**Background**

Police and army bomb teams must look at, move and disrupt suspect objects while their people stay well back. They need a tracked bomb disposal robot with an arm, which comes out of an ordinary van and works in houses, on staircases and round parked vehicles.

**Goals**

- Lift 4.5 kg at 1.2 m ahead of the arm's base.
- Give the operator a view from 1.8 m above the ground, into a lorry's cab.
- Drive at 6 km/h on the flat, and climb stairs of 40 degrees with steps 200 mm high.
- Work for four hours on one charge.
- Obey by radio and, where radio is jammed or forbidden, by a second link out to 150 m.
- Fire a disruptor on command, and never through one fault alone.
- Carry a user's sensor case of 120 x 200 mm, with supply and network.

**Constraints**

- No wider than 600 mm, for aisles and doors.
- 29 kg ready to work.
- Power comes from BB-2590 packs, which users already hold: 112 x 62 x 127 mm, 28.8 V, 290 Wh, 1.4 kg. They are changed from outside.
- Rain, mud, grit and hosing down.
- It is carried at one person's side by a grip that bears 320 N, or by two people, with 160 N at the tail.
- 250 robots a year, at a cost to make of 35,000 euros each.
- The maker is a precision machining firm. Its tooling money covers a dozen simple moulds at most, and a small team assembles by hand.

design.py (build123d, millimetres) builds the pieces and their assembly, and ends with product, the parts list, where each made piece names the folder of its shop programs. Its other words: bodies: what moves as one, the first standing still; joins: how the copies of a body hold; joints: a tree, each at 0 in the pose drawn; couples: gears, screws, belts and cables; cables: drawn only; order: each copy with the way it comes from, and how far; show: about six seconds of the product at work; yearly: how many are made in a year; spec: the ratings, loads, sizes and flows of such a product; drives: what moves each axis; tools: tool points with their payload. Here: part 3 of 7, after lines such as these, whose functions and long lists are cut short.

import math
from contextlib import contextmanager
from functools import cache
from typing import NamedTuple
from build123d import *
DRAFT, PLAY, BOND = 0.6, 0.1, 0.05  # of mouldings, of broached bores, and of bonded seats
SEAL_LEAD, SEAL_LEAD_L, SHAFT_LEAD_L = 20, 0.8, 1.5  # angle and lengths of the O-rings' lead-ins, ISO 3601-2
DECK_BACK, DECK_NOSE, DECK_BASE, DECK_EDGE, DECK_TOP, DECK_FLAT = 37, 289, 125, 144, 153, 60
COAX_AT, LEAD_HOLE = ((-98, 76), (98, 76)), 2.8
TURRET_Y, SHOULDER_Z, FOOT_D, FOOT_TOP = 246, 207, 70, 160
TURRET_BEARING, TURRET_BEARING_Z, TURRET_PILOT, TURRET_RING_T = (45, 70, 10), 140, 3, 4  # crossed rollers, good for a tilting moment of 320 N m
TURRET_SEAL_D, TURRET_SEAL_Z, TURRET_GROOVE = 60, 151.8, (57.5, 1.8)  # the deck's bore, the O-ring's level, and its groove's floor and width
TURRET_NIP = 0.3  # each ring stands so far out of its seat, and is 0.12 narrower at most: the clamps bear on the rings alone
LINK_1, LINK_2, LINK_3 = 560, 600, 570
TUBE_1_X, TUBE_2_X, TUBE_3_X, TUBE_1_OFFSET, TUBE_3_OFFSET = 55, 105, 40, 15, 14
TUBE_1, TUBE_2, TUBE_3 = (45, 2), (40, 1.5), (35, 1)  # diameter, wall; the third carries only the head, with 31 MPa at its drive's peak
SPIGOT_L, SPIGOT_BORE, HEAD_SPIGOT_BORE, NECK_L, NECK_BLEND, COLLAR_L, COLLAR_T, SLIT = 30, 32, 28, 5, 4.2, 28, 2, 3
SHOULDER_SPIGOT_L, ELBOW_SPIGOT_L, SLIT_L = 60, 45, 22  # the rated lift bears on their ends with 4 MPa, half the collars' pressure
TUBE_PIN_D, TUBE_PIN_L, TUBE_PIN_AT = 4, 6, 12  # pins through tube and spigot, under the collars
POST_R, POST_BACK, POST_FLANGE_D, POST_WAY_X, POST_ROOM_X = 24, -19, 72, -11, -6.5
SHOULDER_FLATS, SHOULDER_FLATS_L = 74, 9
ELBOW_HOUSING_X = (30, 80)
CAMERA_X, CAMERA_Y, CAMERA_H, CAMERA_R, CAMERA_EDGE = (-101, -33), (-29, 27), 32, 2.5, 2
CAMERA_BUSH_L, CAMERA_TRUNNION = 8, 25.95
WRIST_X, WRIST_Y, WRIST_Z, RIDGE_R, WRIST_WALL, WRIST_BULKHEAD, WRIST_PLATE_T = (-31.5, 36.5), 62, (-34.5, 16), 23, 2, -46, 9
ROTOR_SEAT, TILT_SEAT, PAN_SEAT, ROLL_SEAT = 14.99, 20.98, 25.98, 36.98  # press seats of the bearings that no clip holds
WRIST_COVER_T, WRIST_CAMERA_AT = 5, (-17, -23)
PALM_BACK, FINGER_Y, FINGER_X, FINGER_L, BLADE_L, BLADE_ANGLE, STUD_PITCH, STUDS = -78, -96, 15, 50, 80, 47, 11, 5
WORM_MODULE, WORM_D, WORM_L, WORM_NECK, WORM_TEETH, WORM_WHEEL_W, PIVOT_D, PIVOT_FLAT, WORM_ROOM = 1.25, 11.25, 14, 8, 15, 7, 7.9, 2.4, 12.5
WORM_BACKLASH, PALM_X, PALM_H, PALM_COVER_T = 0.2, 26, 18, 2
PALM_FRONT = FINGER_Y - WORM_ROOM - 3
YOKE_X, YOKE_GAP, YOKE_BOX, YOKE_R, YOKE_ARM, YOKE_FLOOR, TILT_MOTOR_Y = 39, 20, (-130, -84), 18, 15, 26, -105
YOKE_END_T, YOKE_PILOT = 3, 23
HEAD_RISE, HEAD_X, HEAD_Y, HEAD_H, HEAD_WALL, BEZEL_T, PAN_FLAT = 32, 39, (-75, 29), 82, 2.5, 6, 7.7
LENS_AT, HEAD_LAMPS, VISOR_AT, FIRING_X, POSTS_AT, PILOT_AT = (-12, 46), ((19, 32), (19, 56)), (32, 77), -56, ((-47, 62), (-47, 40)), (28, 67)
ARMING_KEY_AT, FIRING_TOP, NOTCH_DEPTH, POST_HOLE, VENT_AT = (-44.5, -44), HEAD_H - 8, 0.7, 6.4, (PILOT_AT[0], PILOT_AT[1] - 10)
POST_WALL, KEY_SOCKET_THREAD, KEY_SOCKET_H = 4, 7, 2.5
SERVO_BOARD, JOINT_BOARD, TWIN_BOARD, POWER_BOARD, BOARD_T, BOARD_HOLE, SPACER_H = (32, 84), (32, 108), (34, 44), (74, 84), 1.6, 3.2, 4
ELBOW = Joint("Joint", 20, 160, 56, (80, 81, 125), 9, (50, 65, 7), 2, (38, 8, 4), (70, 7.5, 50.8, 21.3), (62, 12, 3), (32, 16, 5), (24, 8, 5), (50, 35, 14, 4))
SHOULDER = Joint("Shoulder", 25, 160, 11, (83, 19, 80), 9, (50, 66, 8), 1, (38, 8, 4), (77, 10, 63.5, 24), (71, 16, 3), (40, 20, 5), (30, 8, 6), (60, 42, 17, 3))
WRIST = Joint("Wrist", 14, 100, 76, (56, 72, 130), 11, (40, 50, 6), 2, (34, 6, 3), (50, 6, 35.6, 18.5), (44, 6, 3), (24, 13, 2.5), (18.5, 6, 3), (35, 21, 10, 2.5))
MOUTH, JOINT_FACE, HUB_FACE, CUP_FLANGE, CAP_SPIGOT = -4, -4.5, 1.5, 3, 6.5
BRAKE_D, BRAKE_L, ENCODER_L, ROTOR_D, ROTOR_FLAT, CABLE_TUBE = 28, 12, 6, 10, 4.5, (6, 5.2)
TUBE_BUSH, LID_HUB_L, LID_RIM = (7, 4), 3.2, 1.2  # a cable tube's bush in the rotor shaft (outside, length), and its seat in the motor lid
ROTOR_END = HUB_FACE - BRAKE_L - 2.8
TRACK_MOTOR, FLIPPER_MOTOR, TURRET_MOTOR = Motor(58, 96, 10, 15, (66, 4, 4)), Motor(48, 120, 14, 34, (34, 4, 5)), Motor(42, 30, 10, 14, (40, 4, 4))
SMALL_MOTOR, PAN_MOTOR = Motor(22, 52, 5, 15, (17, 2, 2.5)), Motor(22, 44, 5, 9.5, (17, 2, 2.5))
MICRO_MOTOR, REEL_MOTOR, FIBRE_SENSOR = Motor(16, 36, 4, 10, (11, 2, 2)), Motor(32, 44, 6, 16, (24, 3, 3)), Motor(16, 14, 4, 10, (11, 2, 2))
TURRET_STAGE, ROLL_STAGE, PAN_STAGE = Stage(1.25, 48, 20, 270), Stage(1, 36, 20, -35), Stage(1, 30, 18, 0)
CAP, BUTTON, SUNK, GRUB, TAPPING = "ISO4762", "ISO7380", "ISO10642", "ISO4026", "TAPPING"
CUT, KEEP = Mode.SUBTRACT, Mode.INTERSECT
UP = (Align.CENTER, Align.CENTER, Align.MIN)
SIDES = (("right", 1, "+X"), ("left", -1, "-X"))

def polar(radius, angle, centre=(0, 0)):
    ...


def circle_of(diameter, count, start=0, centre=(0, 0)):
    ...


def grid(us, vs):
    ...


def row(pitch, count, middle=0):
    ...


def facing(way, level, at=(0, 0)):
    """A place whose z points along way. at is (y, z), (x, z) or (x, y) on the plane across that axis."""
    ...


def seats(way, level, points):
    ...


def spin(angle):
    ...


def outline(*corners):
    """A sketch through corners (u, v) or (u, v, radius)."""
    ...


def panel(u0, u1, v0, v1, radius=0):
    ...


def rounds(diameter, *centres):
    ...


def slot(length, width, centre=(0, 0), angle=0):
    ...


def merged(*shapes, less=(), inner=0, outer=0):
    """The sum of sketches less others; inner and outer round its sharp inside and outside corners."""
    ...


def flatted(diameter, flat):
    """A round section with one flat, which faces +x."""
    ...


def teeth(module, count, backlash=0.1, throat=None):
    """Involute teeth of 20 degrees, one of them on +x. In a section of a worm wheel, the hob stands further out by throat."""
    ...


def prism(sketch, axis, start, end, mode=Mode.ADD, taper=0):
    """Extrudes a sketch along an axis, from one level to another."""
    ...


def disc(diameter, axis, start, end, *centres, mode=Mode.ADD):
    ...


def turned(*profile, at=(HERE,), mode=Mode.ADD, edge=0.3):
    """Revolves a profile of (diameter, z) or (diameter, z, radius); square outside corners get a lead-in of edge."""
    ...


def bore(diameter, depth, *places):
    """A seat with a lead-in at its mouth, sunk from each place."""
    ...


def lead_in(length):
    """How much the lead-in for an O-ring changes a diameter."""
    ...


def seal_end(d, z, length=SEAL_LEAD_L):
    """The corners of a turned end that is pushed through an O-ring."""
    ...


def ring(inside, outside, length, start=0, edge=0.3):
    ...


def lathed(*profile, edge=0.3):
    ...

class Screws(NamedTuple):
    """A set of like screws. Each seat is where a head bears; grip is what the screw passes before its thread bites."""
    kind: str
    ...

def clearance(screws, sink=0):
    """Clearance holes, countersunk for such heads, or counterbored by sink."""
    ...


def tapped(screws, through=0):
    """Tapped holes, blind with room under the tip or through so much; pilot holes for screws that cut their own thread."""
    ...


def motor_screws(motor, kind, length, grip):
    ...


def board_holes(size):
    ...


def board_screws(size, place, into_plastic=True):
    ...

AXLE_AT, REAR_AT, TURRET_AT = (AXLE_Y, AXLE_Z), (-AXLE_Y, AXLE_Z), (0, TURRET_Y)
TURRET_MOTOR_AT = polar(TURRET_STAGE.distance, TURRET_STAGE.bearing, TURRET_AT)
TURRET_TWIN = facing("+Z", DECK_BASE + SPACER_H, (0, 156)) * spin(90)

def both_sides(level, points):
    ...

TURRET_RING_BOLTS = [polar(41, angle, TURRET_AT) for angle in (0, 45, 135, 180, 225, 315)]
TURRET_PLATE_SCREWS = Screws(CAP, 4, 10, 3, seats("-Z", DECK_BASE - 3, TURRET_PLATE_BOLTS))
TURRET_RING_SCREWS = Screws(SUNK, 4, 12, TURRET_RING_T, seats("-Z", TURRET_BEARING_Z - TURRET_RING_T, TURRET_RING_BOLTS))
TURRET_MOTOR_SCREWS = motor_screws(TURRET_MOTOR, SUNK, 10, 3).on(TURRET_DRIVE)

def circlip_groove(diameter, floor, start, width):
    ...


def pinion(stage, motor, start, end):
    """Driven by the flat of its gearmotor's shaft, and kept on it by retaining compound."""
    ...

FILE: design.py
# ---------------------------------------------------------------- Turret, about the crossing of its axis and the shoulder's
POST_BASE, TURRET_SEAT = FOOT_TOP - SHOULDER_Z, TURRET_BEARING_Z - TURRET_PILOT - SHOULDER_Z
POST_SCREWS = Screws(CAP, 5, 35, 27, seats("-Z", POST_BASE - 27, [(-12, -13.5), (-12, 13.5), (2, -18), (2, 18)]))
POST_PINS, POST_PIN_L, HUB_PINS, HUB_PIN_L = grid([-5.5], (-18, 18)), 32, [polar(21.5, angle) for angle in (225, 315)], 16
POST_CAP_SCREWS = Screws(BUTTON, 2.5, 8, 3, seats("-X", POST_BACK - 3, grid((-20.5, 20.5), [0])))
CAMERA_MID = sum(CAMERA_X) / 2
CAMERA_SCREWS = Screws(BUTTON, 2.5, 8, 4, seats("+Y", CAMERA_Y[1] + 4, grid((CAMERA_X[0] + 3, CAMERA_X[1] - 3), [0])))


def joint_place(joint, y=0):
    return facing("+X", joint.x, (y, 0))


def bolt_circle(bolts):
    return circle_of(bolts[0], bolts[1], 180 / bolts[1])


def hub_screws(joint):
    length, grip = (35, 27) if joint is SHOULDER else (16, 9)
    return Screws(CAP, joint.hub_bolts[2], length, grip, seats("-Z", HUB_FACE - grip, circle_of(*joint.hub_bolts[:2]) if joint is WRIST else bolt_circle(joint.hub_bolts)))


def spline_screws(joint):
    """The shoulder's bite 7 into the drum; drawn to 3.5 kN each, they hold 300 N m by friction."""
    return Screws(CAP, joint.spline_bolts[2], 20 if joint is SHOULDER else 16, joint.spline[1] + CUP_FLANGE, seats("+Z", joint.top + CUP_FLANGE, bolt_circle(joint.spline_bolts)))


def boss_screws(joint):
    """By friction alone they hold 260 N m in the shoulder and 150 in the elbow."""
    grip, d = joint.boss[2] + 2, joint.boss_bolts[2]
    return Screws(CAP, d, 10 if joint is WRIST else 16, grip, seats("+Z", joint.hub_top + grip, circle_of(*joint.boss_bolts[:2]) if joint is SHOULDER else bolt_circle(joint.boss_bolts)))


def brake_turn(joint):
    """The brake's screws stand between those of the boss."""
    return spin(180 / joint.boss_bolts[1] * (joint is SHOULDER))


def cap_screws(joint):
    """Two set screws in the drum's wall; z = 0 is the drum's end."""
    length = (joint.drum[0] - joint.spline[0]) / 2
    return Screws(GRUB, 3, length, 0, [facing(way, k * (joint.spline[0] / 2 - 0.05 + length), (0, -4.5)) for way, k in (("+Y", 1), ("-Y", -1))])


BRAKE_SCREWS = Screws(CAP, 2, 22, BRAKE_L + ENCODER_L, seats("-Z", HUB_FACE - BRAKE_L - ENCODER_L, circle_of(22, 2)))


def output_boss(joint, place):
    """What the neighbouring link offers a joint: seal land, clamp shoulder, pilot, and room for the brake."""
    inside, outside, _ = joint.bearing
    turned((0, JOINT_FACE), (outside - 4.3, JOINT_FACE), *seal_end(outside - 4.3, -1.3), (inside + 3.5, -1.3), (inside + 3.5, 0), (inside - 0.1, 0), (inside - 0.1, HUB_FACE), (0, HUB_FACE), at=[place], edge=0)
    screws = hub_screws(joint)
    sink = 4.5 if joint is SHOULDER else 0
    turned((0, HUB_FACE), (BRAKE_D + 0.5, HUB_FACE), (BRAKE_D + 0.5, HUB_FACE - screws.grip - sink), (0, HUB_FACE - screws.grip - sink), at=[place], mode=CUT)
    clearance(screws.on(place), sink)


def make_turret_spindle():
    """Closed on top but for a cable hole, which lies inside the O-ring in the post's foot."""
    journal, shoulder = TURRET_BEARING[0], TURRET_SEAT + TURRET_PILOT + TURRET_BEARING[2]
    land, (floor, width) = TURRET_SEAL_D - 0.8, TURRET_GROOVE
    with BuildPart() as spindle:
        turned((22.1, TURRET_SEAT + TURRET_NIP), (journal, TURRET_SEAT + TURRET_NIP), (journal, shoulder), (52, shoulder), (52, shoulder + 0.3), (land, shoulder + 0.3),
               *circlip_groove(land, floor, TURRET_SEAL_Z - SHOULDER_Z - width / 2, width), (land, POST_BASE - 6.5),
               (FOOT_D, POST_BASE - 6.5), (FOOT_D, POST_BASE - 2), (FOOT_D - 4, POST_BASE), (0, POST_BASE), (0, POST_BASE - 3), (22.1, POST_BASE - 3))
        disc(10, "Z", POST_BASE - 3, POST_BASE, (POST_ROOM_X + 1, 0), mode=CUT)
        disc(TUBE_PIN_D, "Z", TURRET_SEAT, POST_BASE, *POST_PINS, mode=CUT)
        clearance(POST_SCREWS)
    return spindle.part


def make_turret_gear():
    """Centred on the spindle's end, where its rim backs the bearing"""
    with BuildPart() as gear:
        prism(teeth(TURRET_STAGE.module, TURRET_STAGE.wheel), "Z", TURRET_SEAT - 9.3, TURRET_SEAT - 1.8)
        disc(52, "Z", TURRET_SEAT - 1.8, TURRET_SEAT + TURRET_PILOT)
        bore(TURRET_BEARING[0] + 0.06, TURRET_PILOT, facing("+Z", TURRET_SEAT + TURRET_PILOT))
        bore(24, 9.3, facing("+Z", TURRET_SEAT))
        disc(TUBE_PIN_D, "Z", TURRET_SEAT - 9.3, TURRET_SEAT, *POST_PINS, mode=CUT)
        disc(7, "Z", TURRET_SEAT - 9.3, TURRET_SEAT, *[polar(18, angle) for angle in (*row(30, 4), *row(30, 2, 180))], mode=CUT)
        clearance(POST_SCREWS, sink=6)
    return gear.part


def make_turret_clamp_ring():
    """Clamps the bearing's outer ring into the deck"""
    with BuildPart() as clamp:
        shape = merged(rounds(TURRET_BEARING[1], TURRET_AT), rounds(12.2, *TURRET_RING_BOLTS), less=[rounds(62, TURRET_AT)], inner=2.5)
        prism(shape, "Z", TURRET_BEARING_Z - TURRET_RING_T, TURRET_BEARING_Z)
        clearance(TURRET_RING_SCREWS)
    return clamp.part


def make_turret_plate():
    """Carries the turret's gearmotor and board, and holds the slip ring's stub"""
    with BuildPart() as plate:
        shape = outline((-26, 137, 4), (26, 137, 4), (47, 172, 8), (60, 257, 5), (-60, 257, 5), (-47, 172, 8))
        prism(merged(shape, less=[rounds(8.2, TURRET_AT), rounds(12, TURRET_MOTOR_AT), rounds(18, (0, 156))]), "Z", DECK_BASE - 3, DECK_BASE)
        clearance(TURRET_PLATE_SCREWS)
        clearance(TURRET_MOTOR_SCREWS)
        tapped(board_screws(TWIN_BOARD, TURRET_TWIN, False), through=3)
    return plate.part


def make_turret_pinion():
    return pinion(TURRET_STAGE, TURRET_MOTOR, 5.5, 13.4)


def make_shoulder_post():
    face = SHOULDER.x + JOINT_FACE
    with BuildPart() as post:
        prism(merged(rounds(2 * POST_R), panel(-POST_R, POST_R, POST_BASE, 0)), "X", POST_BACK, face - 4)
        prism(merged(rounds(POST_FLANGE_D), panel(-POST_R, POST_R, POST_BASE, 0), inner=7.5), "X", face - 4, face)
        output_boss(SHOULDER, joint_place(SHOULDER))
        disc(8, "Z", POST_BASE, 0, (POST_WAY_X, 0), mode=CUT)  # cable way
        disc(17, "Z", POST_BASE, POST_BASE + 10, (POST_ROOM_X, 0), mode=CUT)
        disc(20, "Z", POST_BASE, POST_BASE + 1.2, (POST_ROOM_X, 0), mode=CUT)
        turned((0, 0), (TUBE_PIN_D, 0), (TUBE_PIN_D, -7), (0, -8.2), at=seats("-Z", POST_BASE, POST_PINS), mode=CUT)
        turned((0, 0), (TUBE_PIN_D, 0), (TUBE_PIN_D, -9), (0, -10.2), at=[joint_place(SHOULDER) * seat for seat in seats("+Z", HUB_FACE, HUB_PINS)], mode=CUT)
        tapped(POST_SCREWS)
        tapped(POST_CAP_SCREWS)
    return post.part


def make_post_cap():
    """Closes the post and carries the turret camera in a bush, behind an O-ring in its mouth; z = 0 lies on the post."""
    with BuildSketch() as cable_slot:
        with BuildLine():
            arc = CenterArc((0, 0), 10.3, 170, 200)
        SlotArc(arc, 3.6)
    with BuildPart() as cap:
        turned((0, -3), (BRAKE_D + 0.4, -3), (BRAKE_D + 0.4, 0), (2 * POST_R, 0), (2 * POST_R, 3), (33, 3), (33, 13.5), (28.5, 13.5), (28.5, 3.5 + CAMERA_BUSH_L), (28, 3.5 + CAMERA_BUSH_L), (28, 3.5), (0, 3.5))
        prism(cable_slot.sketch, "Z", -3, 3.5, CUT)
        prism(flatted(MICRO_MOTOR.shaft + PLAY, MICRO_MOTOR.flat + PLAY / 2), "Z", -3, 3.5, CUT)
        disc(6, "Z", 1, 3.5, mode=CUT)
        clearance(POST_CAP_SCREWS.seen_from(facing("-X", POST_BACK)))
    return cap.part


def make_camera_housing():
    (left, right), (back, front), half = CAMERA_X, CAMERA_Y, CAMERA_H / 2
    with BuildPart() as housing:
        prism(panel(left, right, -half, half, CAMERA_R), "Y", back, front)
        fillet(housing.edges().group_by(Axis.Y)[0], CAMERA_EDGE)
        turned((0, right), (CAMERA_TRUNNION, right), *seal_end(CAMERA_TRUNNION, POST_BACK - 4), (0, POST_BACK - 4), at=[facing("+X", 0)], edge=0)
        prism(panel(left + 6, right - 6, 2 - half, half - 2, 6.5), "Y", back + 2, front, CUT)
        disc(MICRO_MOTOR.d + 0.1, "X", right - 8, POST_BACK, mode=CUT)
        disc(LEAD_HOLE, "X", right - 10, POST_BACK, (10.5, 0), mode=CUT)
        tapped(CAMERA_SCREWS)
    return housing.part


def make_camera_bezel():
    (left, right), front, half = CAMERA_X, CAMERA_Y[1], CAMERA_H / 2
    with BuildPart() as bezel:
        prism(panel(left, right, -half, half, CAMERA_R), "Y", front, front + 4)
        prism(outline((front + 3, -half), (front + 20, -half - 4), (front + 20, -half - 2), (front + 3, 2 - half)), "X", left + 4, right - 10)
        prism(panel(CAMERA_MID - 26.2, CAMERA_MID + 26.2, -11.2, 11.2, 3), "Y", front + 2, front + 4, CUT)
        disc(14.2, "Y", front, front + 2, *grid(row(17, 3, CAMERA_MID), [0]), mode=CUT)
        clearance(CAMERA_SCREWS)
    return bezel.part


# ---------------------------------------------------------------- Links: y along the link, x across the arm
def drum(diameter, start, end, spigot, tube, at, way, y=0):
    """A drum about x with a blended neck and the spigot for a tube; way is +1 or -1 along y."""
    shoulder, inside = diameter / 2 + NECK_L, tube[0] - 2 * tube[1] - 0.1
    mouth = facing("+Y" if way > 0 else "-Y", y, at)
    with BuildPart() as body:
        with Locations(facing("+X", start - 20, (y, 0)) * spin(90 + 90 * way)):
            Cylinder(diameter / 2, end - start + 40, align=UP)
        turned((0, 0), (tube[0] - 2, 0), (tube[0] - 2, shoulder), (0, shoulder), at=[mouth], edge=0)
        fillet([e for e in body.edges() if e.geom_type not in (GeomType.CIRCLE, GeomType.LINE)], NECK_BLEND)
        prism(panel(y - 100, y + 100, -100, 100), "X", start, end, KEEP)
        turned((0, shoulder), (inside, shoulder), (inside, shoulder + spigot - 0.8), (inside - 1.6, shoulder + spigot), (0, shoulder + spigot), at=[mouth], edge=0)
        bore(SPIGOT_BORE, spigot + 3, mouth * Pos(0, 0, shoulder + spigot))
        disc(TUBE_PIN_D, "Z", at[1] - inside, at[1] + inside, (at[0], y + way * (shoulder + TUBE_PIN_AT)), mode=CUT)
    return body.part


def joint_case(joint, tube, at, way, y=0):
    """The drum that holds a joint's bearings, reducer and motor."""
    outside, place, cup = joint.bearing[1], joint_place(joint, y), joint.spline[2] + (2 if joint is SHOULDER else 3)
    lip = joint.span + (3 if joint is SHOULDER else 4)
    with BuildPart() as case:
        add(drum(*joint.drum, joint.spigot, tube, at, way, y))
        if joint is not WRIST:
            disc(POST_FLANGE_D, "X", joint.x + MOUTH, joint.drum[1], (y, 0))
        turned((0, MOUTH), (outside + 0.8, MOUTH), (outside, MOUTH + 0.4), *circlip_groove(outside, outside + 2, -1.1, 1.1), (outside, joint.span), (outside - 4, joint.span),
               (outside - 4, lip), (cup, lip), (cup, joint.seat), (joint.spline[0], joint.seat),
               (joint.spline[0], joint.end - 0.5), (joint.spline[0] + 1, joint.end), (0, joint.end), at=[place], mode=CUT)
        disc(joint.feed_d, "Y", y + way * (joint.spline[0] / 2 - 1 - at[1] / 3), y + way * (joint.drum[0] / 2 + NECK_L + joint.spigot), *grid([joint.x + joint.feed], row(2 * joint.lane, 2, at[1])), mode=CUT)
        tapped(spline_screws(joint).on(place))
        tapped(cap_screws(joint).on(place * Pos(0, 0, joint.end))._replace(grip=-1), through=9)
    return case.part


def make_shoulder_drum():
    start = SHOULDER.drum[1]
    with BuildSketch() as corners:
        Circle(SHOULDER.drum[0])
        RegularPolygon(SHOULDER_FLATS / 2, 6, major_radius=False, mode=CUT)
    with BuildPart() as case:
        add(joint_case(SHOULDER, TUBE_1, (TUBE_1_X, TUBE_1_OFFSET), 1))
        prism(corners.sketch, "X", start, start + SHOULDER_FLATS_L, CUT)
    return case.part


def make_elbow_drum():
    return joint_case(ELBOW, TUBE_2, (TUBE_2_X, 0), 1)


def make_wrist_drum():
    return joint_case(WRIST, TUBE_2, (TUBE_2_X, 0), -1)


ELBOW_WEB = ELBOW.x + HUB_FACE - hub_screws(ELBOW).grip


def make_elbow_housing():
    """The far end of the first link, bolted to the elbow's hub."""
    (start, end), web = ELBOW_HOUSING_X, ELBOW_WEB
    with BuildPart() as housing:
        add(drum(ELBOW.drum[0], start, end, ELBOW.spigot, TUBE_1, (TUBE_1_X, TUBE_1_OFFSET), -1))
        bore(ELBOW.bearing[1] + 10, end - ELBOW.x - JOINT_FACE, facing("+X", end))
        bore(ELBOW.spline[0], web - start, facing("-X", start))
        output_boss(ELBOW, joint_place(ELBOW))
        disc(8, "Y", -20, -50, (web - 5, TUBE_1_OFFSET), mode=CUT)
        tapped(cap_screws(ELBOW).on(facing("-X", start))._replace(grip=-1), through=9)
    return housing.part


def joint_cap(joint):
    outside, spigot, h = joint.drum[0], joint.spline[0] - 0.1, joint.cap_h
    return lathed((0, h), (outside, h, h - 1), (outside, 0), (spigot, 0), *circlip_groove(spigot, spigot - 2.3, -0.7, -2), (spigot, -CAP_SPIGOT), (spigot - 5, -CAP_SPIGOT),
                  (spigot - 5, h - 2, 5), (0, h - 2))


def joint_hub(joint):
    inside, top, pilot = joint.bearing[0], joint.hub_top, joint.boss[1] - 0.05
    with BuildPart() as hub:
        turned((ROTOR_SEAT, HUB_FACE), (inside, HUB_FACE), (inside, joint.span), (inside + 3.5, joint.span), (inside + 3.5, top - 0.8), (joint.boss[0], top - 0.8), (joint.boss[0], top), (pilot, top),
               (pilot, top + 1.5), (11.5, top + 1.5), (11.5, HUB_FACE + 4.4), (13.4, HUB_FACE + 4.4), (13.4, HUB_FACE + 4), (ROTOR_SEAT, HUB_FACE + 4))
        for screws in (hub_screws(joint), boss_screws(joint)):
            tapped(screws, through=(top - HUB_FACE) * (joint is SHOULDER))
        tapped(BRAKE_SCREWS.on(brake_turn(joint)))
        if joint is SHOULDER:
            disc(TUBE_PIN_D, "Z", HUB_FACE, top, *HUB_PINS, mode=CUT)
    return hub.part


def clamp_ring(joint):
    with BuildPart() as washer:
        prism(merged(rounds(joint.boss[0] + 1), less=[rounds(12.5)]), "Z", joint.hub_top + joint.boss[2], joint.hub_top + joint.boss[2] + 2)
        clearance(boss_screws(joint))
    return washer.part


def rotor_shaft(joint):
    low, high, (seat, seat_l) = ROTOR_END, joint.stack + joint.motor[2] - LID_HUB_L, TUBE_BUSH
    with BuildPart() as shaft:
        turned((6.6, low + seat_l), (seat, low + seat_l), (seat, low), (ROTOR_D, low), (ROTOR_D, HUB_FACE + 4), (11, HUB_FACE + 4), (11, joint.seat - 8), (12.4, joint.seat - 8), (12.4, joint.seat - 6), (11, joint.seat - 6),
               (11, joint.top + 0.6), (ROTOR_D, joint.top + 0.6), (ROTOR_D, high), (6.6, high))
        prism(panel(ROTOR_FLAT, ROTOR_D, -ROTOR_D, ROTOR_D), "Z", low, HUB_FACE - 0.9, CUT)
    return shaft.part


def cable_notch(joint):
    """The shoulder's motor nearly fills its drum, so the wires bend through a notch in its rim"""
    if joint is SHOULDER:
        disc(16, "Z", joint.cup_top - 4, joint.cup_top, polar(35, 25), mode=CUT)


def motor_cup(joint):
    top, stator, flange = joint.top, joint.motor[0] + 0.05, joint.spline[0] - 0.05
    with BuildPart() as cup:
        turned((15.6, top + 0.6), (joint.spline[2] + 2, top + 0.6), (joint.spline[2] + 2, top), (flange, top), (flange, top + CUP_FLANGE), (joint.motor[0] + 3, top + CUP_FLANGE),
               (joint.motor[0] + 3, joint.cup_top), (stator + 1, joint.cup_top), (stator + 1, joint.cup_top - LID_RIM), (stator, joint.cup_top - LID_RIM),
               (stator, joint.stack), (stator - 2.5, joint.stack), (stator - 2.5, top + 2.4), (18, top + 2.4),
               (18, top + 5.2), (13.4, top + 5.2), (13.4, top + 4.6), (ROTOR_SEAT, top + 4.6), (ROTOR_SEAT, top + 0.9), edge=0)
        clearance(spline_screws(joint))
        cable_notch(joint)
    return cup.part


def motor_lid(joint):
    """Lies on a shoulder in the motor cup and holds one end of the cable tube, dished so that the wires can bend"""
    top, low, gap, seat, rim = joint.cup_top, joint.stack + joint.motor[2] + 0.6, joint.motor[1], CABLE_TUBE[0] + BOND, joint.motor[0] + 1
    with BuildPart() as lid:
        turned((seat, low - LID_HUB_L), (9, low - LID_HUB_L), (9, low), (gap - 1, low), (gap - 1, top - LID_RIM), (rim, top - LID_RIM), (rim, top), (gap - 4, top), (11, low + 1.8),
               (seat, low + 1.8), edge=0.15)
        disc(3.5, "Z", low, top, (0, (gap + joint.motor[0]) / 4), mode=CUT)
        cable_notch(joint)
    return lid.part


def cable_tube(joint):
    """Guards the harness inside the rotor and takes the output's angle to the encoder; a bush in the rotor shaft carries it next to the encoder's ring"""
    low = HUB_FACE - BRAKE_L - ENCODER_L
    return ring(CABLE_TUBE[1], CABLE_TUBE[0], joint.stack + joint.motor[2] + 2.4 - low, low, edge=0)


def make_shoulder_cap():
    return joint_cap(SHOULDER)


def make_joint_cap():
    return joint_cap(ELBOW)


def make_wrist_cap():
    return joint_cap(WRIST)


def make_shoulder_hub():
    return joint_hub(SHOULDER)


def make_joint_hub():
    return joint_hub(ELBOW)


def make_wrist_hub():
    return joint_hub(WRIST)


def make_shoulder_clamp_ring():
    return clamp_ring(SHOULDER)


def make_joint_clamp_ring():
    return clamp_ring(ELBOW)


def make_wrist_clamp_ring():
    return clamp_ring(WRIST)


def make_shoulder_rotor_shaft():
    return rotor_shaft(SHOULDER)


def make_joint_rotor_shaft():
    return rotor_shaft(ELBOW)


def make_wrist_rotor_shaft():
    return rotor_shaft(WRIST)


def make_shoulder_motor_cup():
    return motor_cup(SHOULDER)


def make_joint_motor_cup():
    return motor_cup(ELBOW)


def make_wrist_motor_cup():
    return motor_cup(WRIST)


def make_shoulder_motor_lid():
    return motor_lid(SHOULDER)


def make_joint_motor_lid():
    return motor_lid(ELBOW)


def make_wrist_motor_lid():
    return motor_lid(WRIST)


def make_shoulder_cable_tube():
    return cable_tube(SHOULDER)


def make_joint_cable_tube():
    return cable_tube(ELBOW)


def make_wrist_cable_tube():
    return cable_tube(WRIST)


def drum_pad(joint, length):
    r = joint.drum[0] / 2
    with BuildPart() as pad:
        prism(slot(length, 15), "Z", r - 3, r + 3, taper=5)
        disc(2 * r, "X", -25, 25, mode=CUT)
    return pad.part


def make_shoulder_pad():
    """The wrist rests on it when the arm is folded."""
    return drum_pad(SHOULDER, 38)


def make_elbow_pad():
    """Fends the neck off the elbow when the arm is folded."""
    return drum_pad(ELBOW, 32)


def arm_tube(tube, length):
    with BuildPart() as pipe:
        prism(merged(rounds(tube[0]), less=[rounds(tube[0] - 2 * tube[1])]), "Y", 0, length)
        for y in (0, length):
            prism(slot(2 * SLIT_L, SLIT, (y, 0)), "X", -tube[0], tube[0], CUT)  # lets the collar squeeze; at the sides, where bending doesn't bear
        disc(TUBE_PIN_D + PLAY, "Z", -tube[0], tube[0], (0, TUBE_PIN_AT), (0, length - TUBE_PIN_AT), mode=CUT)
    return pipe.part


TUBE_1_SPAN = (SHOULDER.drum[0] / 2 + NECK_L, LINK_1 - ELBOW.drum[0] / 2 - NECK_L)
TUBE_2_SPAN = (ELBOW.drum[0] / 2 + NECK_L, LINK_2 - WRIST.drum[0] / 2 - NECK_L)
TUBE_3_SPAN = (WRIST_Y, LINK_3 + YOKE_BOX[0])


def make_upper_arm_tube():
    return arm_tube(TUBE_1, TUBE_1_SPAN[1] - TUBE_1_SPAN[0])


def make_forearm_tube():
    return arm_tube(TUBE_2, TUBE_2_SPAN[1] - TUBE_2_SPAN[0])


def make_head_tube():
    return arm_tube(TUBE_3, TUBE_3_SPAN[1] - TUBE_3_SPAN[0])


def collar_screw(tube):
    return Screws(CAP, 4, 14, 7, [facing("+X", 7 - SLIT / 2, (tube[0] / 2 + 4.5, COLLAR_L / 2))])


def collar(tube):
    r = tube[0] / 2 + COLLAR_T
    lug = outline(polar(r - 0.1, 35), (8, r + 7, 3), (-8, r + 7, 3), polar(r - 0.1, 145))
    with BuildPart() as clamp:
        prism(merged(rounds(2 * r), lug, less=[panel(-SLIT / 2, SLIT / 2, 0, 2 * r)]), "Z", 0, COLLAR_L)
        bore(tube[0], COLLAR_L, facing("+Z", COLLAR_L))
        clearance(collar_screw(tube), sink=20)
        tapped(collar_screw(tube), through=20)
    return clamp.part


def make_upper_arm_collar():
    return collar(TUBE_1)


def make_forearm_collar():
    return collar(TUBE_2)


def make_head_collar():
    return collar(TUBE_3)


SLED_L = JOINT_BOARD[1] + 14
SLED_BOARD = Pos(0, SLED_L - JOINT_BOARD[1] / 2, -4)


def make_board_sled():
    """Plugs into a spigot and holds a joint board inside the tube"""
    screws = board_screws(JOINT_BOARD, SLED_BOARD)
    with BuildPart() as sled:
        prism(merged(rounds(SPIGOT_BORE - 0.2), less=[merged(rounds(SPIGOT_BORE - 4), less=[panel(-20, 20, -20, -8)])]), "Y", -8, 2)
        prism(merged(panel(-15, 15, 0, SLED_L), less=[panel(-8, 8, 22, SLED_L - 10, 4)]), "Z", -10, -8)
        disc(7, "Z", -10, -4, *[tuple(seat.position)[:2] for seat in screws.seats])
        tapped(screws, through=6)
    return sled.part


# ---------------------------------------------------------------- Wrist and gripper: y along the third tube toward the head, z up
ROLL_MOTOR_AT = polar(ROLL_STAGE.distance, ROLL_STAGE.bearing)
ROLL_DRIVE = facing("-Y", WRIST_BULKHEAD, ROLL_MOTOR_AT) * spin(ROLL_STAGE.bearing)
GRIP_DRIVE = facing("-Y", PALM_BACK + 3) * spin(90)
WRIST_JOINT = facing("-X", TUBE_3_X - WRIST.x, (0, -TUBE_3_OFFSET))
WRIST_TWIN = facing("-X", WRIST_X[1] - SPACER_H, (30.5, -9)) * spin(90)
ROLL_MOTOR_SCREWS = motor_screws(SMALL_MOTOR, CAP, 8, 4.5).on(ROLL_DRIVE)
GRIP_MOTOR_SCREWS = motor_screws(SMALL_MOTOR, SUNK, 6, 3).on(GRIP_DRIVE)
WRIST_PLATE_SCREWS = Screws(CAP, 3, 12, 7, seats("-Y", -WRIST_Y - 7, [(-24, 9), (24, 9), (-26, -10), (8, -28.5)]))
WRIST_COVER_SCREWS = Screws(SUNK, 2.5, 10, WRIST_COVER_T, seats("+X", WRIST_X[1] + WRIST_COVER_T, grid((-50, 58), (-26.5, 8))))
STAY_SCREW = Screws(TAPPING, 2.9, 9.5, WRIST_WALL, [facing("-Z", WRIST_Z[0], (0, 7))])
PALM_SCREWS = Screws(CAP, 3, 8, 4, seats("-Y", PALM_BACK - 4, grid((-6, 6), (-14, 14))))
PALM_COVER_SCREWS = Screws(CAP, 2, 6, PALM_COVER_T, both_sides(PALM_X + PALM_COVER_T, grid([FINGER_Y + 8], (-6.6, 6.6))))


def wrist_section():
    (left, right), (low, high) = WRIST_X, WRIST_Z
    return merged(outline((left, low, 5), (right, low), (right, high), (left, high, 5)), rounds(2 * RIDGE_R), inner=8)


def wrist_cover_section():
    inner, (low, high), t = WRIST_X[1], WRIST_Z, WRIST_COVER_T
    return outline((inner, low), (inner + t, low, t - 0.1), (inner + t, high, t - 0.1), (inner, high))


def make_wrist_body():
    (left, right), (low, high), wall = WRIST_X, WRIST_Z, WRIST_WALL
    inside = TUBE_3[0] - 2 * TUBE_3[1] - 0.1
    with BuildPart() as body:
        prism(wrist_section(), "Y", -WRIST_Y, WRIST_Y)
        turned((0, 0), (inside, 0), (inside, SPIGOT_L - 0.8), (inside - 1.6, SPIGOT_L), (0, SPIGOT_L), at=[facing("+Y", WRIST_Y)], edge=0)
        disc(WRIST.bearing[1] - 4.3, "X", left, left + 5, (0, -TUBE_3_OFFSET))
        prism(merged(panel(WRIST_BULKHEAD, WRIST_Y - 8, low + wall, high - wall, 7.5), panel(0, WRIST_Y - 3, low + 12, high - 12, 7.5)), "X", left + 3, right, CUT)
        bore(HEAD_SPIGOT_BORE, SPIGOT_L, facing("+Y", WRIST_Y + SPIGOT_L))
        disc(TUBE_PIN_D, "Z", -inside, inside, (0, WRIST_Y + TUBE_PIN_AT), mode=CUT)
        disc(18, "Y", WRIST_Y - 12, WRIST_Y, (0, -4), mode=CUT)
        prism(merged(rounds(41), rounds(24, ROLL_MOTOR_AT), panel(12.5, right - 2.5, low + 2.5, 4.5, 6.5)), "Y", -WRIST_Y, 8 - WRIST_Y, CUT)
        bore(ROLL_SEAT, 7, facing("-Y", 8 - WRIST_Y))
        disc(34.5, "Y", -WRIST_Y, -6, mode=CUT)  # passes the spread circlip
        disc(7, "Y", -WRIST_Y, WRIST_BULKHEAD, ROLL_MOTOR_AT, mode=CUT)
        disc(14.2, "Y", -WRIST_Y, WRIST_BULKHEAD + 8, WRIST_CAMERA_AT, mode=CUT)
        output_boss(WRIST, WRIST_JOINT)
        clearance(ROLL_MOTOR_SCREWS, sink=4)
        clearance(STAY_SCREW)
        tapped(WRIST_PLATE_SCREWS)
        tapped(WRIST_COVER_SCREWS)
    return body.part


def make_wrist_plate():
    with BuildPart() as plate:
        prism(merged(wrist_section(), wrist_cover_section(), less=[rounds(14.2, WRIST_CAMERA_AT)]), "Y", -WRIST_Y - WRIST_PLATE_T, -WRIST_Y)
        bore(ROLL_SEAT, 7, facing("+Y", -WRIST_Y))
        disc(33, "Y", -WRIST_Y - WRIST_PLATE_T, -WRIST_Y, mode=CUT)
        turned((0, 0), (33 + lead_in(SEAL_LEAD_L), 0), (33, -SEAL_LEAD_L), (0, -SEAL_LEAD_L), at=[facing("+Y", -WRIST_Y - 7)], mode=CUT)  # for the roll's O-ring
        clearance(WRIST_PLATE_SCREWS, sink=3)
    return plate.part


def make_wrist_cover():
    screws = board_screws(TWIN_BOARD, WRIST_TWIN)
    with BuildPart() as cover:
        prism(wrist_cover_section(), "Y", -WRIST_Y, WRIST_Y)
        prism(panel(WRIST_BULKHEAD + 2, WRIST_Y - 10, WRIST_Z[0] + 5, WRIST_Z[1] - 5, 5), "X", WRIST_X[1], WRIST_X[1] + 2.5, CUT)
        disc(7, "X", WRIST_X[1] - SPACER_H, WRIST_X[1] + 2.5, *[tuple(seat.position)[1:] for seat in screws.seats])
        clearance(WRIST_COVER_SCREWS)
        tapped(screws)
    return cover.part


def make_slip_ring_stay():
    with BuildPart() as stay:
        prism(merged(rounds(14), panel(-7, 7, WRIST_Z[0] + WRIST_WALL, 0), less=[rounds(8.2)]), "Y", 3, 11)
        tapped(STAY_SCREW)
    return stay.part


def make_roll_spindle():
    """Holds the grip motor; z runs from the wrist's axis toward the fingers."""
    front, seat = -PALM_BACK, WRIST_Y + 7
    with BuildPart() as spindle:
        turned((22.1, 12), (24.8, 12), (24.8, 45.7), (23.9, 45.7), (23.9, 47), (25, 47), (25, seat), (27, seat), (27, seat + 0.4), (30.5, seat + 0.4), (30.5, seat + 2), (32.4, seat + 2), (32.4, seat + 3), (38, seat + 3), (38, front), (0, front), (0, front - 3), (22.1, front - 3))
        disc(7, "Z", front - 3, front, mode=CUT)
        clearance(GRIP_MOTOR_SCREWS.seen_from(facing("-Y", 0)))
        tapped(PALM_SCREWS.seen_from(facing("-Y", 0)), through=6)
    return spindle.part


def make_roll_gear():
    with BuildPart() as gear:
        prism(teeth(ROLL_STAGE.module, ROLL_STAGE.wheel), "Z", WRIST_Y - 7.3, WRIST_Y - 0.7)
        disc(28, "Z", WRIST_Y - 8, WRIST_Y)
        bore(24.91, 8, facing("+Z", WRIST_Y))
    return gear.part


def make_roll_pinion():
    return pinion(ROLL_STAGE, SMALL_MOTOR, 8.5, 15.3)

def palm_outline(more=0):
    x, front = PALM_X + more, PALM_FRONT - more
    return outline((-x, PALM_BACK - 4), (-x, front, 9 + more), (x, front, 9 + more), (x, PALM_BACK - 4))


def make_palm_cover():
    """Shuts both mouths of the wheels' slot, and keeps the grease in and grit out."""
    with BuildPart() as cover:
        prism(merged(palm_outline(PALM_COVER_T), less=[palm_outline()]), "Z", -PALM_H / 2, PALM_H / 2)
        disc(8.4, "Y", PALM_FRONT - PALM_COVER_T, PALM_FRONT, mode=CUT)
        clearance(PALM_COVER_SCREWS)
    return cover.part


def make_palm():
    front, pivots = PALM_FRONT, grid((-FINGER_X, FINGER_X), [FINGER_Y])
    with BuildPart() as palm:
        disc(38, "Y", PALM_BACK - 4, PALM_BACK)
        prism(palm_outline(), "Z", -PALM_H / 2, PALM_H / 2)
        prism(panel(FINGER_Y - WORM_ROOM, FINGER_Y + WORM_ROOM, -4.5, 4.5, 3.2), "X", -PALM_X, PALM_X, CUT)
        bore(WORM_D + 3, PALM_BACK - FINGER_Y + WORM_ROOM, facing("+Y", PALM_BACK))
        turned((0, 0), (WORM_D + 3 + lead_in(SHAFT_LEAD_L), 0), (WORM_D + 3, -SHAFT_LEAD_L), (0, -SHAFT_LEAD_L), at=[facing("+Y", PALM_BACK)], mode=CUT)  # for the worm's O-ring
        disc(8, "Y", front, FINGER_Y, mode=CUT)
        disc(PIVOT_D + PLAY, "Z", -PALM_H / 2, PALM_H / 2, *pivots, mode=CUT)
        clearance(PALM_SCREWS)
        tapped(PALM_COVER_SCREWS)
    return palm.part


WORM_MID = PALM_BACK + 3 - FINGER_Y
WORM_FLAT_FROM = 8  # its bore is round at the mouth, and from here on has the shaft's flat
WORM_GROOVE = (11.75, 5.4, 1.8)  # floor, start and width of its O-ring's groove
WORM_PILOT = (4.1, -0.4, SMALL_MOTOR.shaft_l + 3)  # diameter, offset and floor of the broach's pilot hole, which takes its chips
WORM_FIRST_TOOTH, WORM_TWIST = 270 / WORM_TEETH, math.degrees(2 / WORM_D / WORM_TEETH)  # of the wheels: degrees from the flat, and for each mm of width
WORM_TIP, WORM_JOURNAL, WORM_THRUST, WORM_CHAMFER = WORM_D + 2 * WORM_MODULE, 5.95, WORM_MID + WORM_ROOM - 1.05, 2
WORM_BLANK = [(d, WORM_MID + k * (WORM_L / 2 - back)) for d, k, back in ((WORM_NECK, -1, 0), (WORM_TIP, -1, WORM_CHAMFER), (WORM_TIP, 1, WORM_CHAMFER), (WORM_NECK, 1, 0))]


def make_finger_worm():
    """One start, right hand, case-hardened, polished and greased. The flat of its motor's shaft drives it; z = 0 is that motor's face"""
    tip, root, lead = WORM_TIP / 2, WORM_D / 2 - 1.25 * WORM_MODULE, math.pi * WORM_MODULE
    flank = (tip + 0.2 - root) * math.tan(math.radians(20))
    gap = outline((root, -0.5), (tip + 0.2, -0.5 - flank), (tip + 0.2, 0.5 + flank), (root, 0.5))
    with BuildPart() as groove:
        sweep(gap.moved(Location(Plane.XZ)).faces(), Edge.make_helix(lead, lead, WORM_D / 2), is_frenet=True)
    with BuildPart() as worm:
        turned((0, 3.3), (WORM_TIP, 3.3), *circlip_groove(WORM_TIP, *WORM_GROOVE), (WORM_TIP, 9.3), (WORM_NECK, 9.3), *WORM_BLANK, (WORM_NECK, WORM_THRUST),
               (WORM_JOURNAL, WORM_THRUST), (WORM_JOURNAL, WORM_THRUST + 4), (0, WORM_THRUST + 4), edge=0)
        for turn in range(-2, 3):
            add(groove.part.moved(Pos(0, 0, WORM_MID + (turn - 0.5) * lead) * spin(180)), mode=CUT)
        disc(SMALL_MOTOR.shaft + PLAY, "Z", 0, WORM_FLAT_FROM, mode=CUT)
        prism(flatted(SMALL_MOTOR.shaft + PLAY, SMALL_MOTOR.flat + PLAY / 2), "Z", WORM_FLAT_FROM, SMALL_MOTOR.shaft_l + 0.5, CUT)
        pilot, offset, floor = WORM_PILOT
        turned((0, WORM_FLAT_FROM), (pilot, WORM_FLAT_FROM), (pilot, floor - 0.3 * pilot), (0, floor), at=[Pos(offset, 0)], mode=CUT)
    return worm.part


def worm_throat(z):
    """How far the worm's pitch cylinder falls away from a wheel, z beside the wheel's middle."""
    return WORM_D / 2 - math.sqrt((WORM_D / 2) ** 2 - z * z)


def make_finger_wheel():
    """Bronze, with teeth that are hollowed to the worm and bear on it along a line: 510 MPa at the rated grip and 590 at its peak, of 680 that it bears for so short a life"""
    sections = [teeth(WORM_MODULE, WORM_TEETH, WORM_BACKLASH, worm_throat(z)).face().moved(Pos(0, 0, z) * spin(WORM_FIRST_TOOTH + z * WORM_TWIST)) for z in row(WORM_WHEEL_W / 6, 7)]
    with BuildPart() as wheel:
        loft(sections)
        disc(12, "Z", -4.4, 4.4)
        prism(flatted(PIVOT_D + PLAY, PIVOT_FLAT + PLAY / 2), "Z", -5, 5, CUT)
    return wheel.part


def make_finger_pivot():
    with BuildPart() as pivot:
        turned((0, -15), (PIVOT_D, -15), *circlip_groove(PIVOT_D, 6, -13.3, 0.8), (PIVOT_D, 12.5), (11, 12.5), (11, 14.5), (0, 14.5))
        prism(panel(PIVOT_FLAT, 5, -4, 4), "Z", -15, 12.5, CUT)
    return pivot.part


BLADE_SCREW = Screws(BUTTON, 6, 14, 7, [facing("+Z", 7)])
BLADE_SEAT = facing("-Y", -3, (FINGER_L, 0))


def make_finger_link():
    """Forks over the palm; x runs from the pivot to the blade's screw, and the gripping side is -y."""
    side = merged(outline((-7, -12.5), (36, -12.5, 4), (42, -7, 4), (FINGER_L, -7), (FINGER_L, 7), (42, 7, 4), (36, 12.5, 4), (-7, 12.5)), rounds(14, (FINGER_L, 0)),
                  less=[panel(-20, 28, -9.2, 9.2, 4.5), rounds(5.5, (35, 0))])
    with BuildPart() as link:
        prism(side, "Y", -6, 6)
        prism(merged(rounds(12), panel(0, 40, -6, 6), panel(0, 60, -3, 6)), "Z", -13, 13, KEEP)
        prism(flatted(PIVOT_D + PLAY, PIVOT_FLAT + PLAY / 2), "Z", -13, 13, CUT)
        tapped(BLADE_SCREW.on(BLADE_SEAT), through=9)
    return link.part


STUDS_AT = grid(row(STUD_PITCH, STUDS, 39), [0])


def make_finger_blade():
    with BuildPart() as blade:
        prism(merged(rounds(14), outline((0, -7), (BLADE_L, -7, 2), (BLADE_L, 7, 2), (0, 7))), "Z", 0, 11.8)
        prism(panel(-8, BLADE_L - 12, -8, 8), "Z", 7, 12, CUT)
        for x in row(3.3, 3, BLADE_L - 6):
            prism(panel(x - 0.85, x + 0.85, -8, 8), "Z", 10.8, 12, CUT)
        for y in row(3.7, 3):
            prism(panel(BLADE_L - 13, BLADE_L + 1, y - 0.85, y + 0.85), "Z", 10.8, 12, CUT)
        disc(4.2, "Z", 0, 7, *STUDS_AT, mode=CUT)
        clearance(BLADE_SCREW)
    return blade.part


# ---------------------------------------------------------------- Neck, about the tilt axis
TILT_DRIVE = facing("+X", YOKE_FLOOR - 3, (TILT_MOTOR_Y, 0)) * spin(90)
TILT_MOTOR_SCREWS = motor_screws(SMALL_MOTOR, SUNK, 6, 3).on(TILT_DRIVE)
YOKE_POSTS = grid((-78, -28), [0])
YOKE_SCREWS = Screws(SUNK, 2.5, 6, 2, both_sides(YOKE_X + 2, YOKE_POSTS))
YOKE_END_SCREWS = Screws(SUNK, 3, 10, YOKE_END_T, seats("-Y", YOKE_BOX[0], grid((-24, 24), (-14.5, 14.5))))
BARREL_TOP = YOKE_R + 1
BARREL_SCREW = Screws(GRUB, 5, 12, 0, [facing("-Z", -17.5, (10, 0))])


def yoke_section():
    return panel(-YOKE_X, YOKE_X, -YOKE_R - 1, YOKE_R + 1, 4)


def make_yoke_end():
    """Closes the yoke's box and carries the spigot for the tube."""
    back, inside = YOKE_BOX[0], TUBE_3[0] - 2 * TUBE_3[1] - 0.1
    with BuildPart() as end:
        prism(yoke_section(), "Y", back, back + YOKE_END_T)
        turned((0, 0), (inside, 0), (inside, SPIGOT_L - 0.8), (inside - 1.6, SPIGOT_L), (0, SPIGOT_L), at=[facing("-Y", back)], edge=0)
        disc(YOKE_PILOT - 0.05, "Y", back, back + YOKE_END_T + 2)
        bore(HEAD_SPIGOT_BORE, SPIGOT_L, facing("-Y", back - SPIGOT_L))
        disc(YOKE_PILOT - 3, "Y", back, back + YOKE_END_T + 2, mode=CUT)
        disc(TUBE_PIN_D, "Z", -inside, inside, (0, back - TUBE_PIN_AT), mode=CUT)
        clearance(YOKE_END_SCREWS)
    return end.part


def make_neck_yoke():
    back, front = YOKE_BOX[0] + YOKE_END_T, YOKE_BOX[1]
    arm = merged(rounds(2 * YOKE_R), panel(front - 1, 0, -YOKE_ARM, YOKE_ARM), inner=8)
    pocket = merged(rounds(2 * YOKE_R - 4), panel(back + 2.5, 0, 2 - YOKE_ARM, YOKE_ARM - 2, 4.5), less=[rounds(6, *YOKE_POSTS)])
    with BuildPart() as yoke:
        prism(yoke_section(), "Y", back, front)
        for _, k, way in SIDES:
            prism(arm, "X", k * YOKE_GAP, k * YOKE_X)
            prism(pocket, "X", k * YOKE_FLOOR, k * YOKE_X, CUT)
            prism(panel(YOKE_POSTS[0][0] + 4, YOKE_POSTS[1][0] - 4, 2 - YOKE_ARM, YOKE_ARM - 2, 4.5), "X", k * (YOKE_GAP + 2), k * YOKE_X, CUT)
            bore(TILT_SEAT, 5, facing(way, k * YOKE_FLOOR))
        prism(merged(panel(-YOKE_GAP, YOKE_GAP, front, front + 4.2), less=[panel(-YOKE_GAP, YOKE_GAP, front, 0, 4.2)]), "Z", -YOKE_ARM, YOKE_ARM)
        disc(18.5, "X", -YOKE_X, YOKE_X, mode=CUT)
        prism(panel(back + 3, front - 2.5, -12, 12, 7.5), "X", -YOKE_FLOOR, YOKE_FLOOR - 3, CUT)
        disc(7, "X", 0, YOKE_X, (TILT_MOTOR_Y, 0), mode=CUT)
        bore(YOKE_PILOT, 7, facing("-Y", back))
        tapped(YOKE_END_SCREWS)
        clearance(TILT_MOTOR_SCREWS)
        tapped(YOKE_SCREWS)
    return yoke.part


def make_yoke_cover():
    with BuildPart() as cover:
        prism(merged(rounds(2 * YOKE_R), panel(YOKE_BOX[0] + 1, 0, -YOKE_ARM, YOKE_ARM, 3), inner=8), "X", YOKE_X, YOKE_X + 2)
        clearance(YOKE_SCREWS)
    return cover.part


def make_tilt_barrel():
    with BuildPart() as barrel:
        prism(merged(rounds(2 * YOKE_R), outline((-YOKE_R, 0), (YOKE_R, 0), (YOKE_R, BARREL_TOP, 7), (-YOKE_R, BARREL_TOP, 7))), "X", 0.5 - YOKE_GAP, YOKE_GAP - 0.5)
        bore(12, 2 * YOKE_GAP, facing("-X", 0.5 - YOKE_GAP))
        bore(17, 11, facing("+Z", BARREL_TOP))
        disc(11, "Z", 0, BARREL_TOP, mode=CUT)
        tapped(BARREL_SCREW._replace(grip=-1), through=15)
    return barrel.part


def make_tilt_shaft():
    """Hollow from the left; the harness bends up through a long window to the pan post"""
    with BuildPart() as shaft:
        turned((7, -YOKE_FLOOR - 1.5), (14.5, -YOKE_FLOOR - 1.5), (14.5, -YOKE_FLOOR), (11.99, -YOKE_FLOOR), (11.99, YOKE_X - 1), (0, YOKE_X - 1), (0, 6.1), (7, 4))
        prism(panel(5.5, 7, -6, 6), "Z", 5, 15, CUT)
        prism(panel(5.5, 7, -6, 6), "Z", YOKE_FLOOR, YOKE_X, CUT)
        prism(slot(14, 6.5, (0, -3.5), 90), "X", -7, 0, CUT)
    return shaft.part


# ---------------------------------------------------------------- Head, about the pan axis on its underside
PAN_DRIVE = facing("-Z", 13, polar(PAN_STAGE.distance, PAN_STAGE.bearing))
PAN_MOTOR_SCREWS = motor_screws(PAN_MOTOR, SUNK, 6, 3).on(PAN_DRIVE)
PAN_SCREWS = Screws(CAP, 2.5, 6, 3.5, seats("-Z", -3.5, grid((-10, 10), [-23]) + grid((-14, 14), [21.5])))
CHASSIS_FEET = [(-28, -44), (28, -44), (-28, 8)]
CHASSIS_SCREWS = Screws(TAPPING, 2.9, 9.5, HEAD_WALL, seats("-Z", 0, CHASSIS_FEET))
ZOOM_BOLTS = grid([LENS_AT[0]], (-44, -24))
ZOOM_SCREWS = Screws(CAP, 3, 16, 12, seats("-Z", 10, ZOOM_BOLTS))
HEAD_COVER_SCREWS = Screws(SUNK, 2.5, 6, 2, seats("-X", -HEAD_X, grid((HEAD_Y[0] + 3.6, HEAD_Y[1] - 3.6), (3.6, HEAD_H - 3.6))))
ARMING_SCREWS = Screws(BUTTON, 2.5, 5, 2, seats("-X", FIRING_X + 6, grid([2], (29, 51))))
BEZEL_SCREWS = Screws(SUNK, 2.5, 10, BEZEL_T, seats("+Y", HEAD_Y[1] + BEZEL_T, grid((-33.5, 33.5), (16, 66))))
VISOR_SCREWS = Screws(CAP, 3, 7, 0, both_sides(HEAD_X, [VISOR_AT]))  # the threads of two shoulder screws
CLIP_SCREWS = Screws(BUTTON, 2.5, 5, 2.5, seats("+Z", HEAD_H + 2.5, grid((-28, 0), [-8])))
HEAD_TWIN = facing("+X", 17, (-44, 40)) * spin(90)


def make_pan_post():
    low = BARREL_TOP - HEAD_RISE
    with BuildPart() as post:
        turned((12.6, low - 10.5), (17 - BOND, low - 10.5), (17 - BOND, low), (19.5, low), (19.5, low + 2), (17, low + 2), (17, 9), (12.6, 9))
        prism(panel(PAN_FLAT, 9, -9, 9), "Z", -1, 9, CUT)
    return post.part


def make_pan_housing():
    with BuildPart() as housing:
        prism(outline((-15, -28, 5), (15, -28, 5), (19, 26, 4), (-19, 26, 4)), "Z", -3.5, 0)
        disc(32, "Z", -11.5, -3.5)
        prism(merged(rounds(32), *[slot(20, 2, (x, -17), 90) for x in row(9, 2)], inner=2.2), "Z", -6.5, -3.5)
        bore(PAN_SEAT, 10.5, facing("-Z", -11.5))
        disc(23.5, "Z", -1, 0, mode=CUT)
        clearance(PAN_SCREWS)
    return housing.part


def make_pan_gear():
    with BuildPart() as gear:
        prism(teeth(PAN_STAGE.module, PAN_STAGE.wheel), "Z", 4, 9)
        disc(20, "Z", -1, 4)
        prism(flatted(17 + PLAY, PAN_FLAT + PLAY / 2), "Z", -1, 9, CUT)
    return gear.part


def make_pan_pinion():
    return pinion(PAN_STAGE, PAN_MOTOR, 3.7, 9.3)


def head_side():
    return panel(*HEAD_Y, 0, HEAD_H, 3)


def make_head_shell():
    (back, front), wall = HEAD_Y, HEAD_WALL
    with BuildPart() as shell:
        prism(head_side(), "X", 2 - HEAD_X, HEAD_X)
        prism(panel(back + wall, front - wall, wall, HEAD_H - wall, 9.5), "X", -HEAD_X, HEAD_X - 2, CUT)
        disc(32, "Y", front - wall, front, LENS_AT, mode=CUT)
        disc(14.2, "Y", front - wall, front, *HEAD_LAMPS, mode=CUT)
        disc(6, "Y", back, back + wall, PILOT_AT, VENT_AT, mode=CUT)
        prism(panel(-9, 9, 62, 75, 2.2), "Y", back, back + 1, CUT)
        disc(33, "Z", 0, wall, mode=CUT)
        for screws in (BEZEL_SCREWS, CLIP_SCREWS):
            tapped(screws, through=wall)
        tapped(PAN_SCREWS, through=6)
        tapped(HEAD_COVER_SCREWS)
        clearance(CHASSIS_SCREWS)
    return shell.part


def make_head_cover():
    """Closes the left of the head; its raised box holds the safe-and-arm unit, its key and the insulated firing terminals."""
    with BuildPart() as cover:
        prism(head_side(), "X", -HEAD_X, 2 - HEAD_X)
        prism(panel(HEAD_Y[0], -30, 8, FIRING_TOP, 5), "X", FIRING_X, -HEAD_X)
        prism(panel(-36, 16, 8, FIRING_TOP), "X", FIRING_X + 3, -HEAD_X)
        prism(panel(-30, 30, 20, FIRING_TOP - 12, 4.5), "X", FIRING_X, FIRING_X + 6, CUT)
        for z in row(7, 4, 44):
            prism(slot(14, 2, (-30, z)), "X", FIRING_X, FIRING_X + NOTCH_DEPTH, CUT)
        prism(panel(HEAD_Y[0] + POST_WALL, -32, 10, HEAD_H - 10, 4.5), "X", FIRING_X + 2, 2 - HEAD_X, CUT)
        prism(panel(-50, 14, 10, HEAD_H - 10, 4.5), "X", FIRING_X + 8, 2 - HEAD_X, CUT)
        turned((0, 0), (POST_HOLE + lead_in(SEAL_LEAD_L), 0), (POST_HOLE, -SEAL_LEAD_L), (POST_HOLE, -POST_WALL), (0, -POST_WALL), at=seats("-Y", HEAD_Y[0], POSTS_AT), mode=CUT)
        disc(KEY_SOCKET_THREAD, "Z", FIRING_TOP - 2, FIRING_TOP, ARMING_KEY_AT, mode=CUT)
        clearance(HEAD_COVER_SCREWS)
        clearance(ARMING_SCREWS)
    return cover.part


def head_window(play=0):
    return panel(-29 + play, 29 - play, 14 + play, HEAD_H - 12 - play, 5)


def make_head_bezel():
    with BuildPart() as bezel:
        prism(merged(panel(-HEAD_X, HEAD_X, 2, HEAD_H, 2), less=[head_window()]), "Y", HEAD_Y[1], HEAD_Y[1] + BEZEL_T)
        clearance(BEZEL_SCREWS)
        tapped(VISOR_SCREWS)
    return bezel.part


def make_visor():
    """Sun shade and lens flap, about its hinge."""
    edge = HEAD_X + 4
    with BuildPart() as visor:
        prism(outline((-edge, 6), (edge, 6), (edge, 84, 6), (-edge, 84, 6)), "Z", 7, 12)
        prism(panel(3 - edge, edge - 3, -5, 81, 3), "Z", 7, 10, CUT)
        for k in (-1, 1):
            prism(merged(rounds(8), outline((-2.5, 3), (2.5, -3), (18, 8), (6, 10)), less=[rounds(4.3)]), "X", k * (HEAD_X + 1.15), k * edge)
    return visor.part


def make_cable_clip():
    """Takes the strain of a firing lead on top of the head."""
    with BuildPart() as clip:
        prism(panel(-33, 5, -13, -3, 3), "Z", HEAD_H, HEAD_H + 2.5)
        prism(outline((-13, HEAD_H), (-3, HEAD_H), (-3, HEAD_H + 10, 3), (-30, HEAD_H + 10), (-30, HEAD_H + 7), (-13, HEAD_H + 7, 2)), "X", -20, -8)
        clearance(CLIP_SCREWS)
    return clip.part


def make_head_chassis():
    """Carries camera, pan motor and board, and holds the slip ring's stub"""
    screws = board_screws(TWIN_BOARD, HEAD_TWIN)
    with BuildPart() as chassis:
        prism(panel(-35, 36, -67, 14, 3), "Z", 10, 13)
        disc(8, "Z", HEAD_WALL, 10, *CHASSIS_FEET)
        disc(10, "Z", 13, 22, *ZOOM_BOLTS)
        prism(panel(-67, -21, 12, 58, 3), "X", 11, 13.5)
        disc(7, "X", 13.5, HEAD_TWIN.position.X, *[tuple(seat.position)[1:] for seat in screws.seats])
        disc(5.2, "Z", 10, 13, mode=CUT)
        disc(7, "Z", 10, 13, polar(PAN_STAGE.distance, PAN_STAGE.bearing), mode=CUT)
        tapped(screws, through=6)
        tapped(CHASSIS_SCREWS)
        clearance(ZOOM_SCREWS)
        clearance(PAN_MOTOR_SCREWS)
    return chassis.part


# ---------------------------------------------------------------- Circuit boards, bare
def board(size, pegs=()):
    with BuildPart() as laminate:
        prism(merged(panel(-size[0] / 2, size[0] / 2, -size[1] / 2, size[1] / 2), less=[rounds(BOARD_HOLE, *board_holes(size)), *[rounds(3, at) for at in pegs]]), "Z", 0, BOARD_T)
    return laminate.part
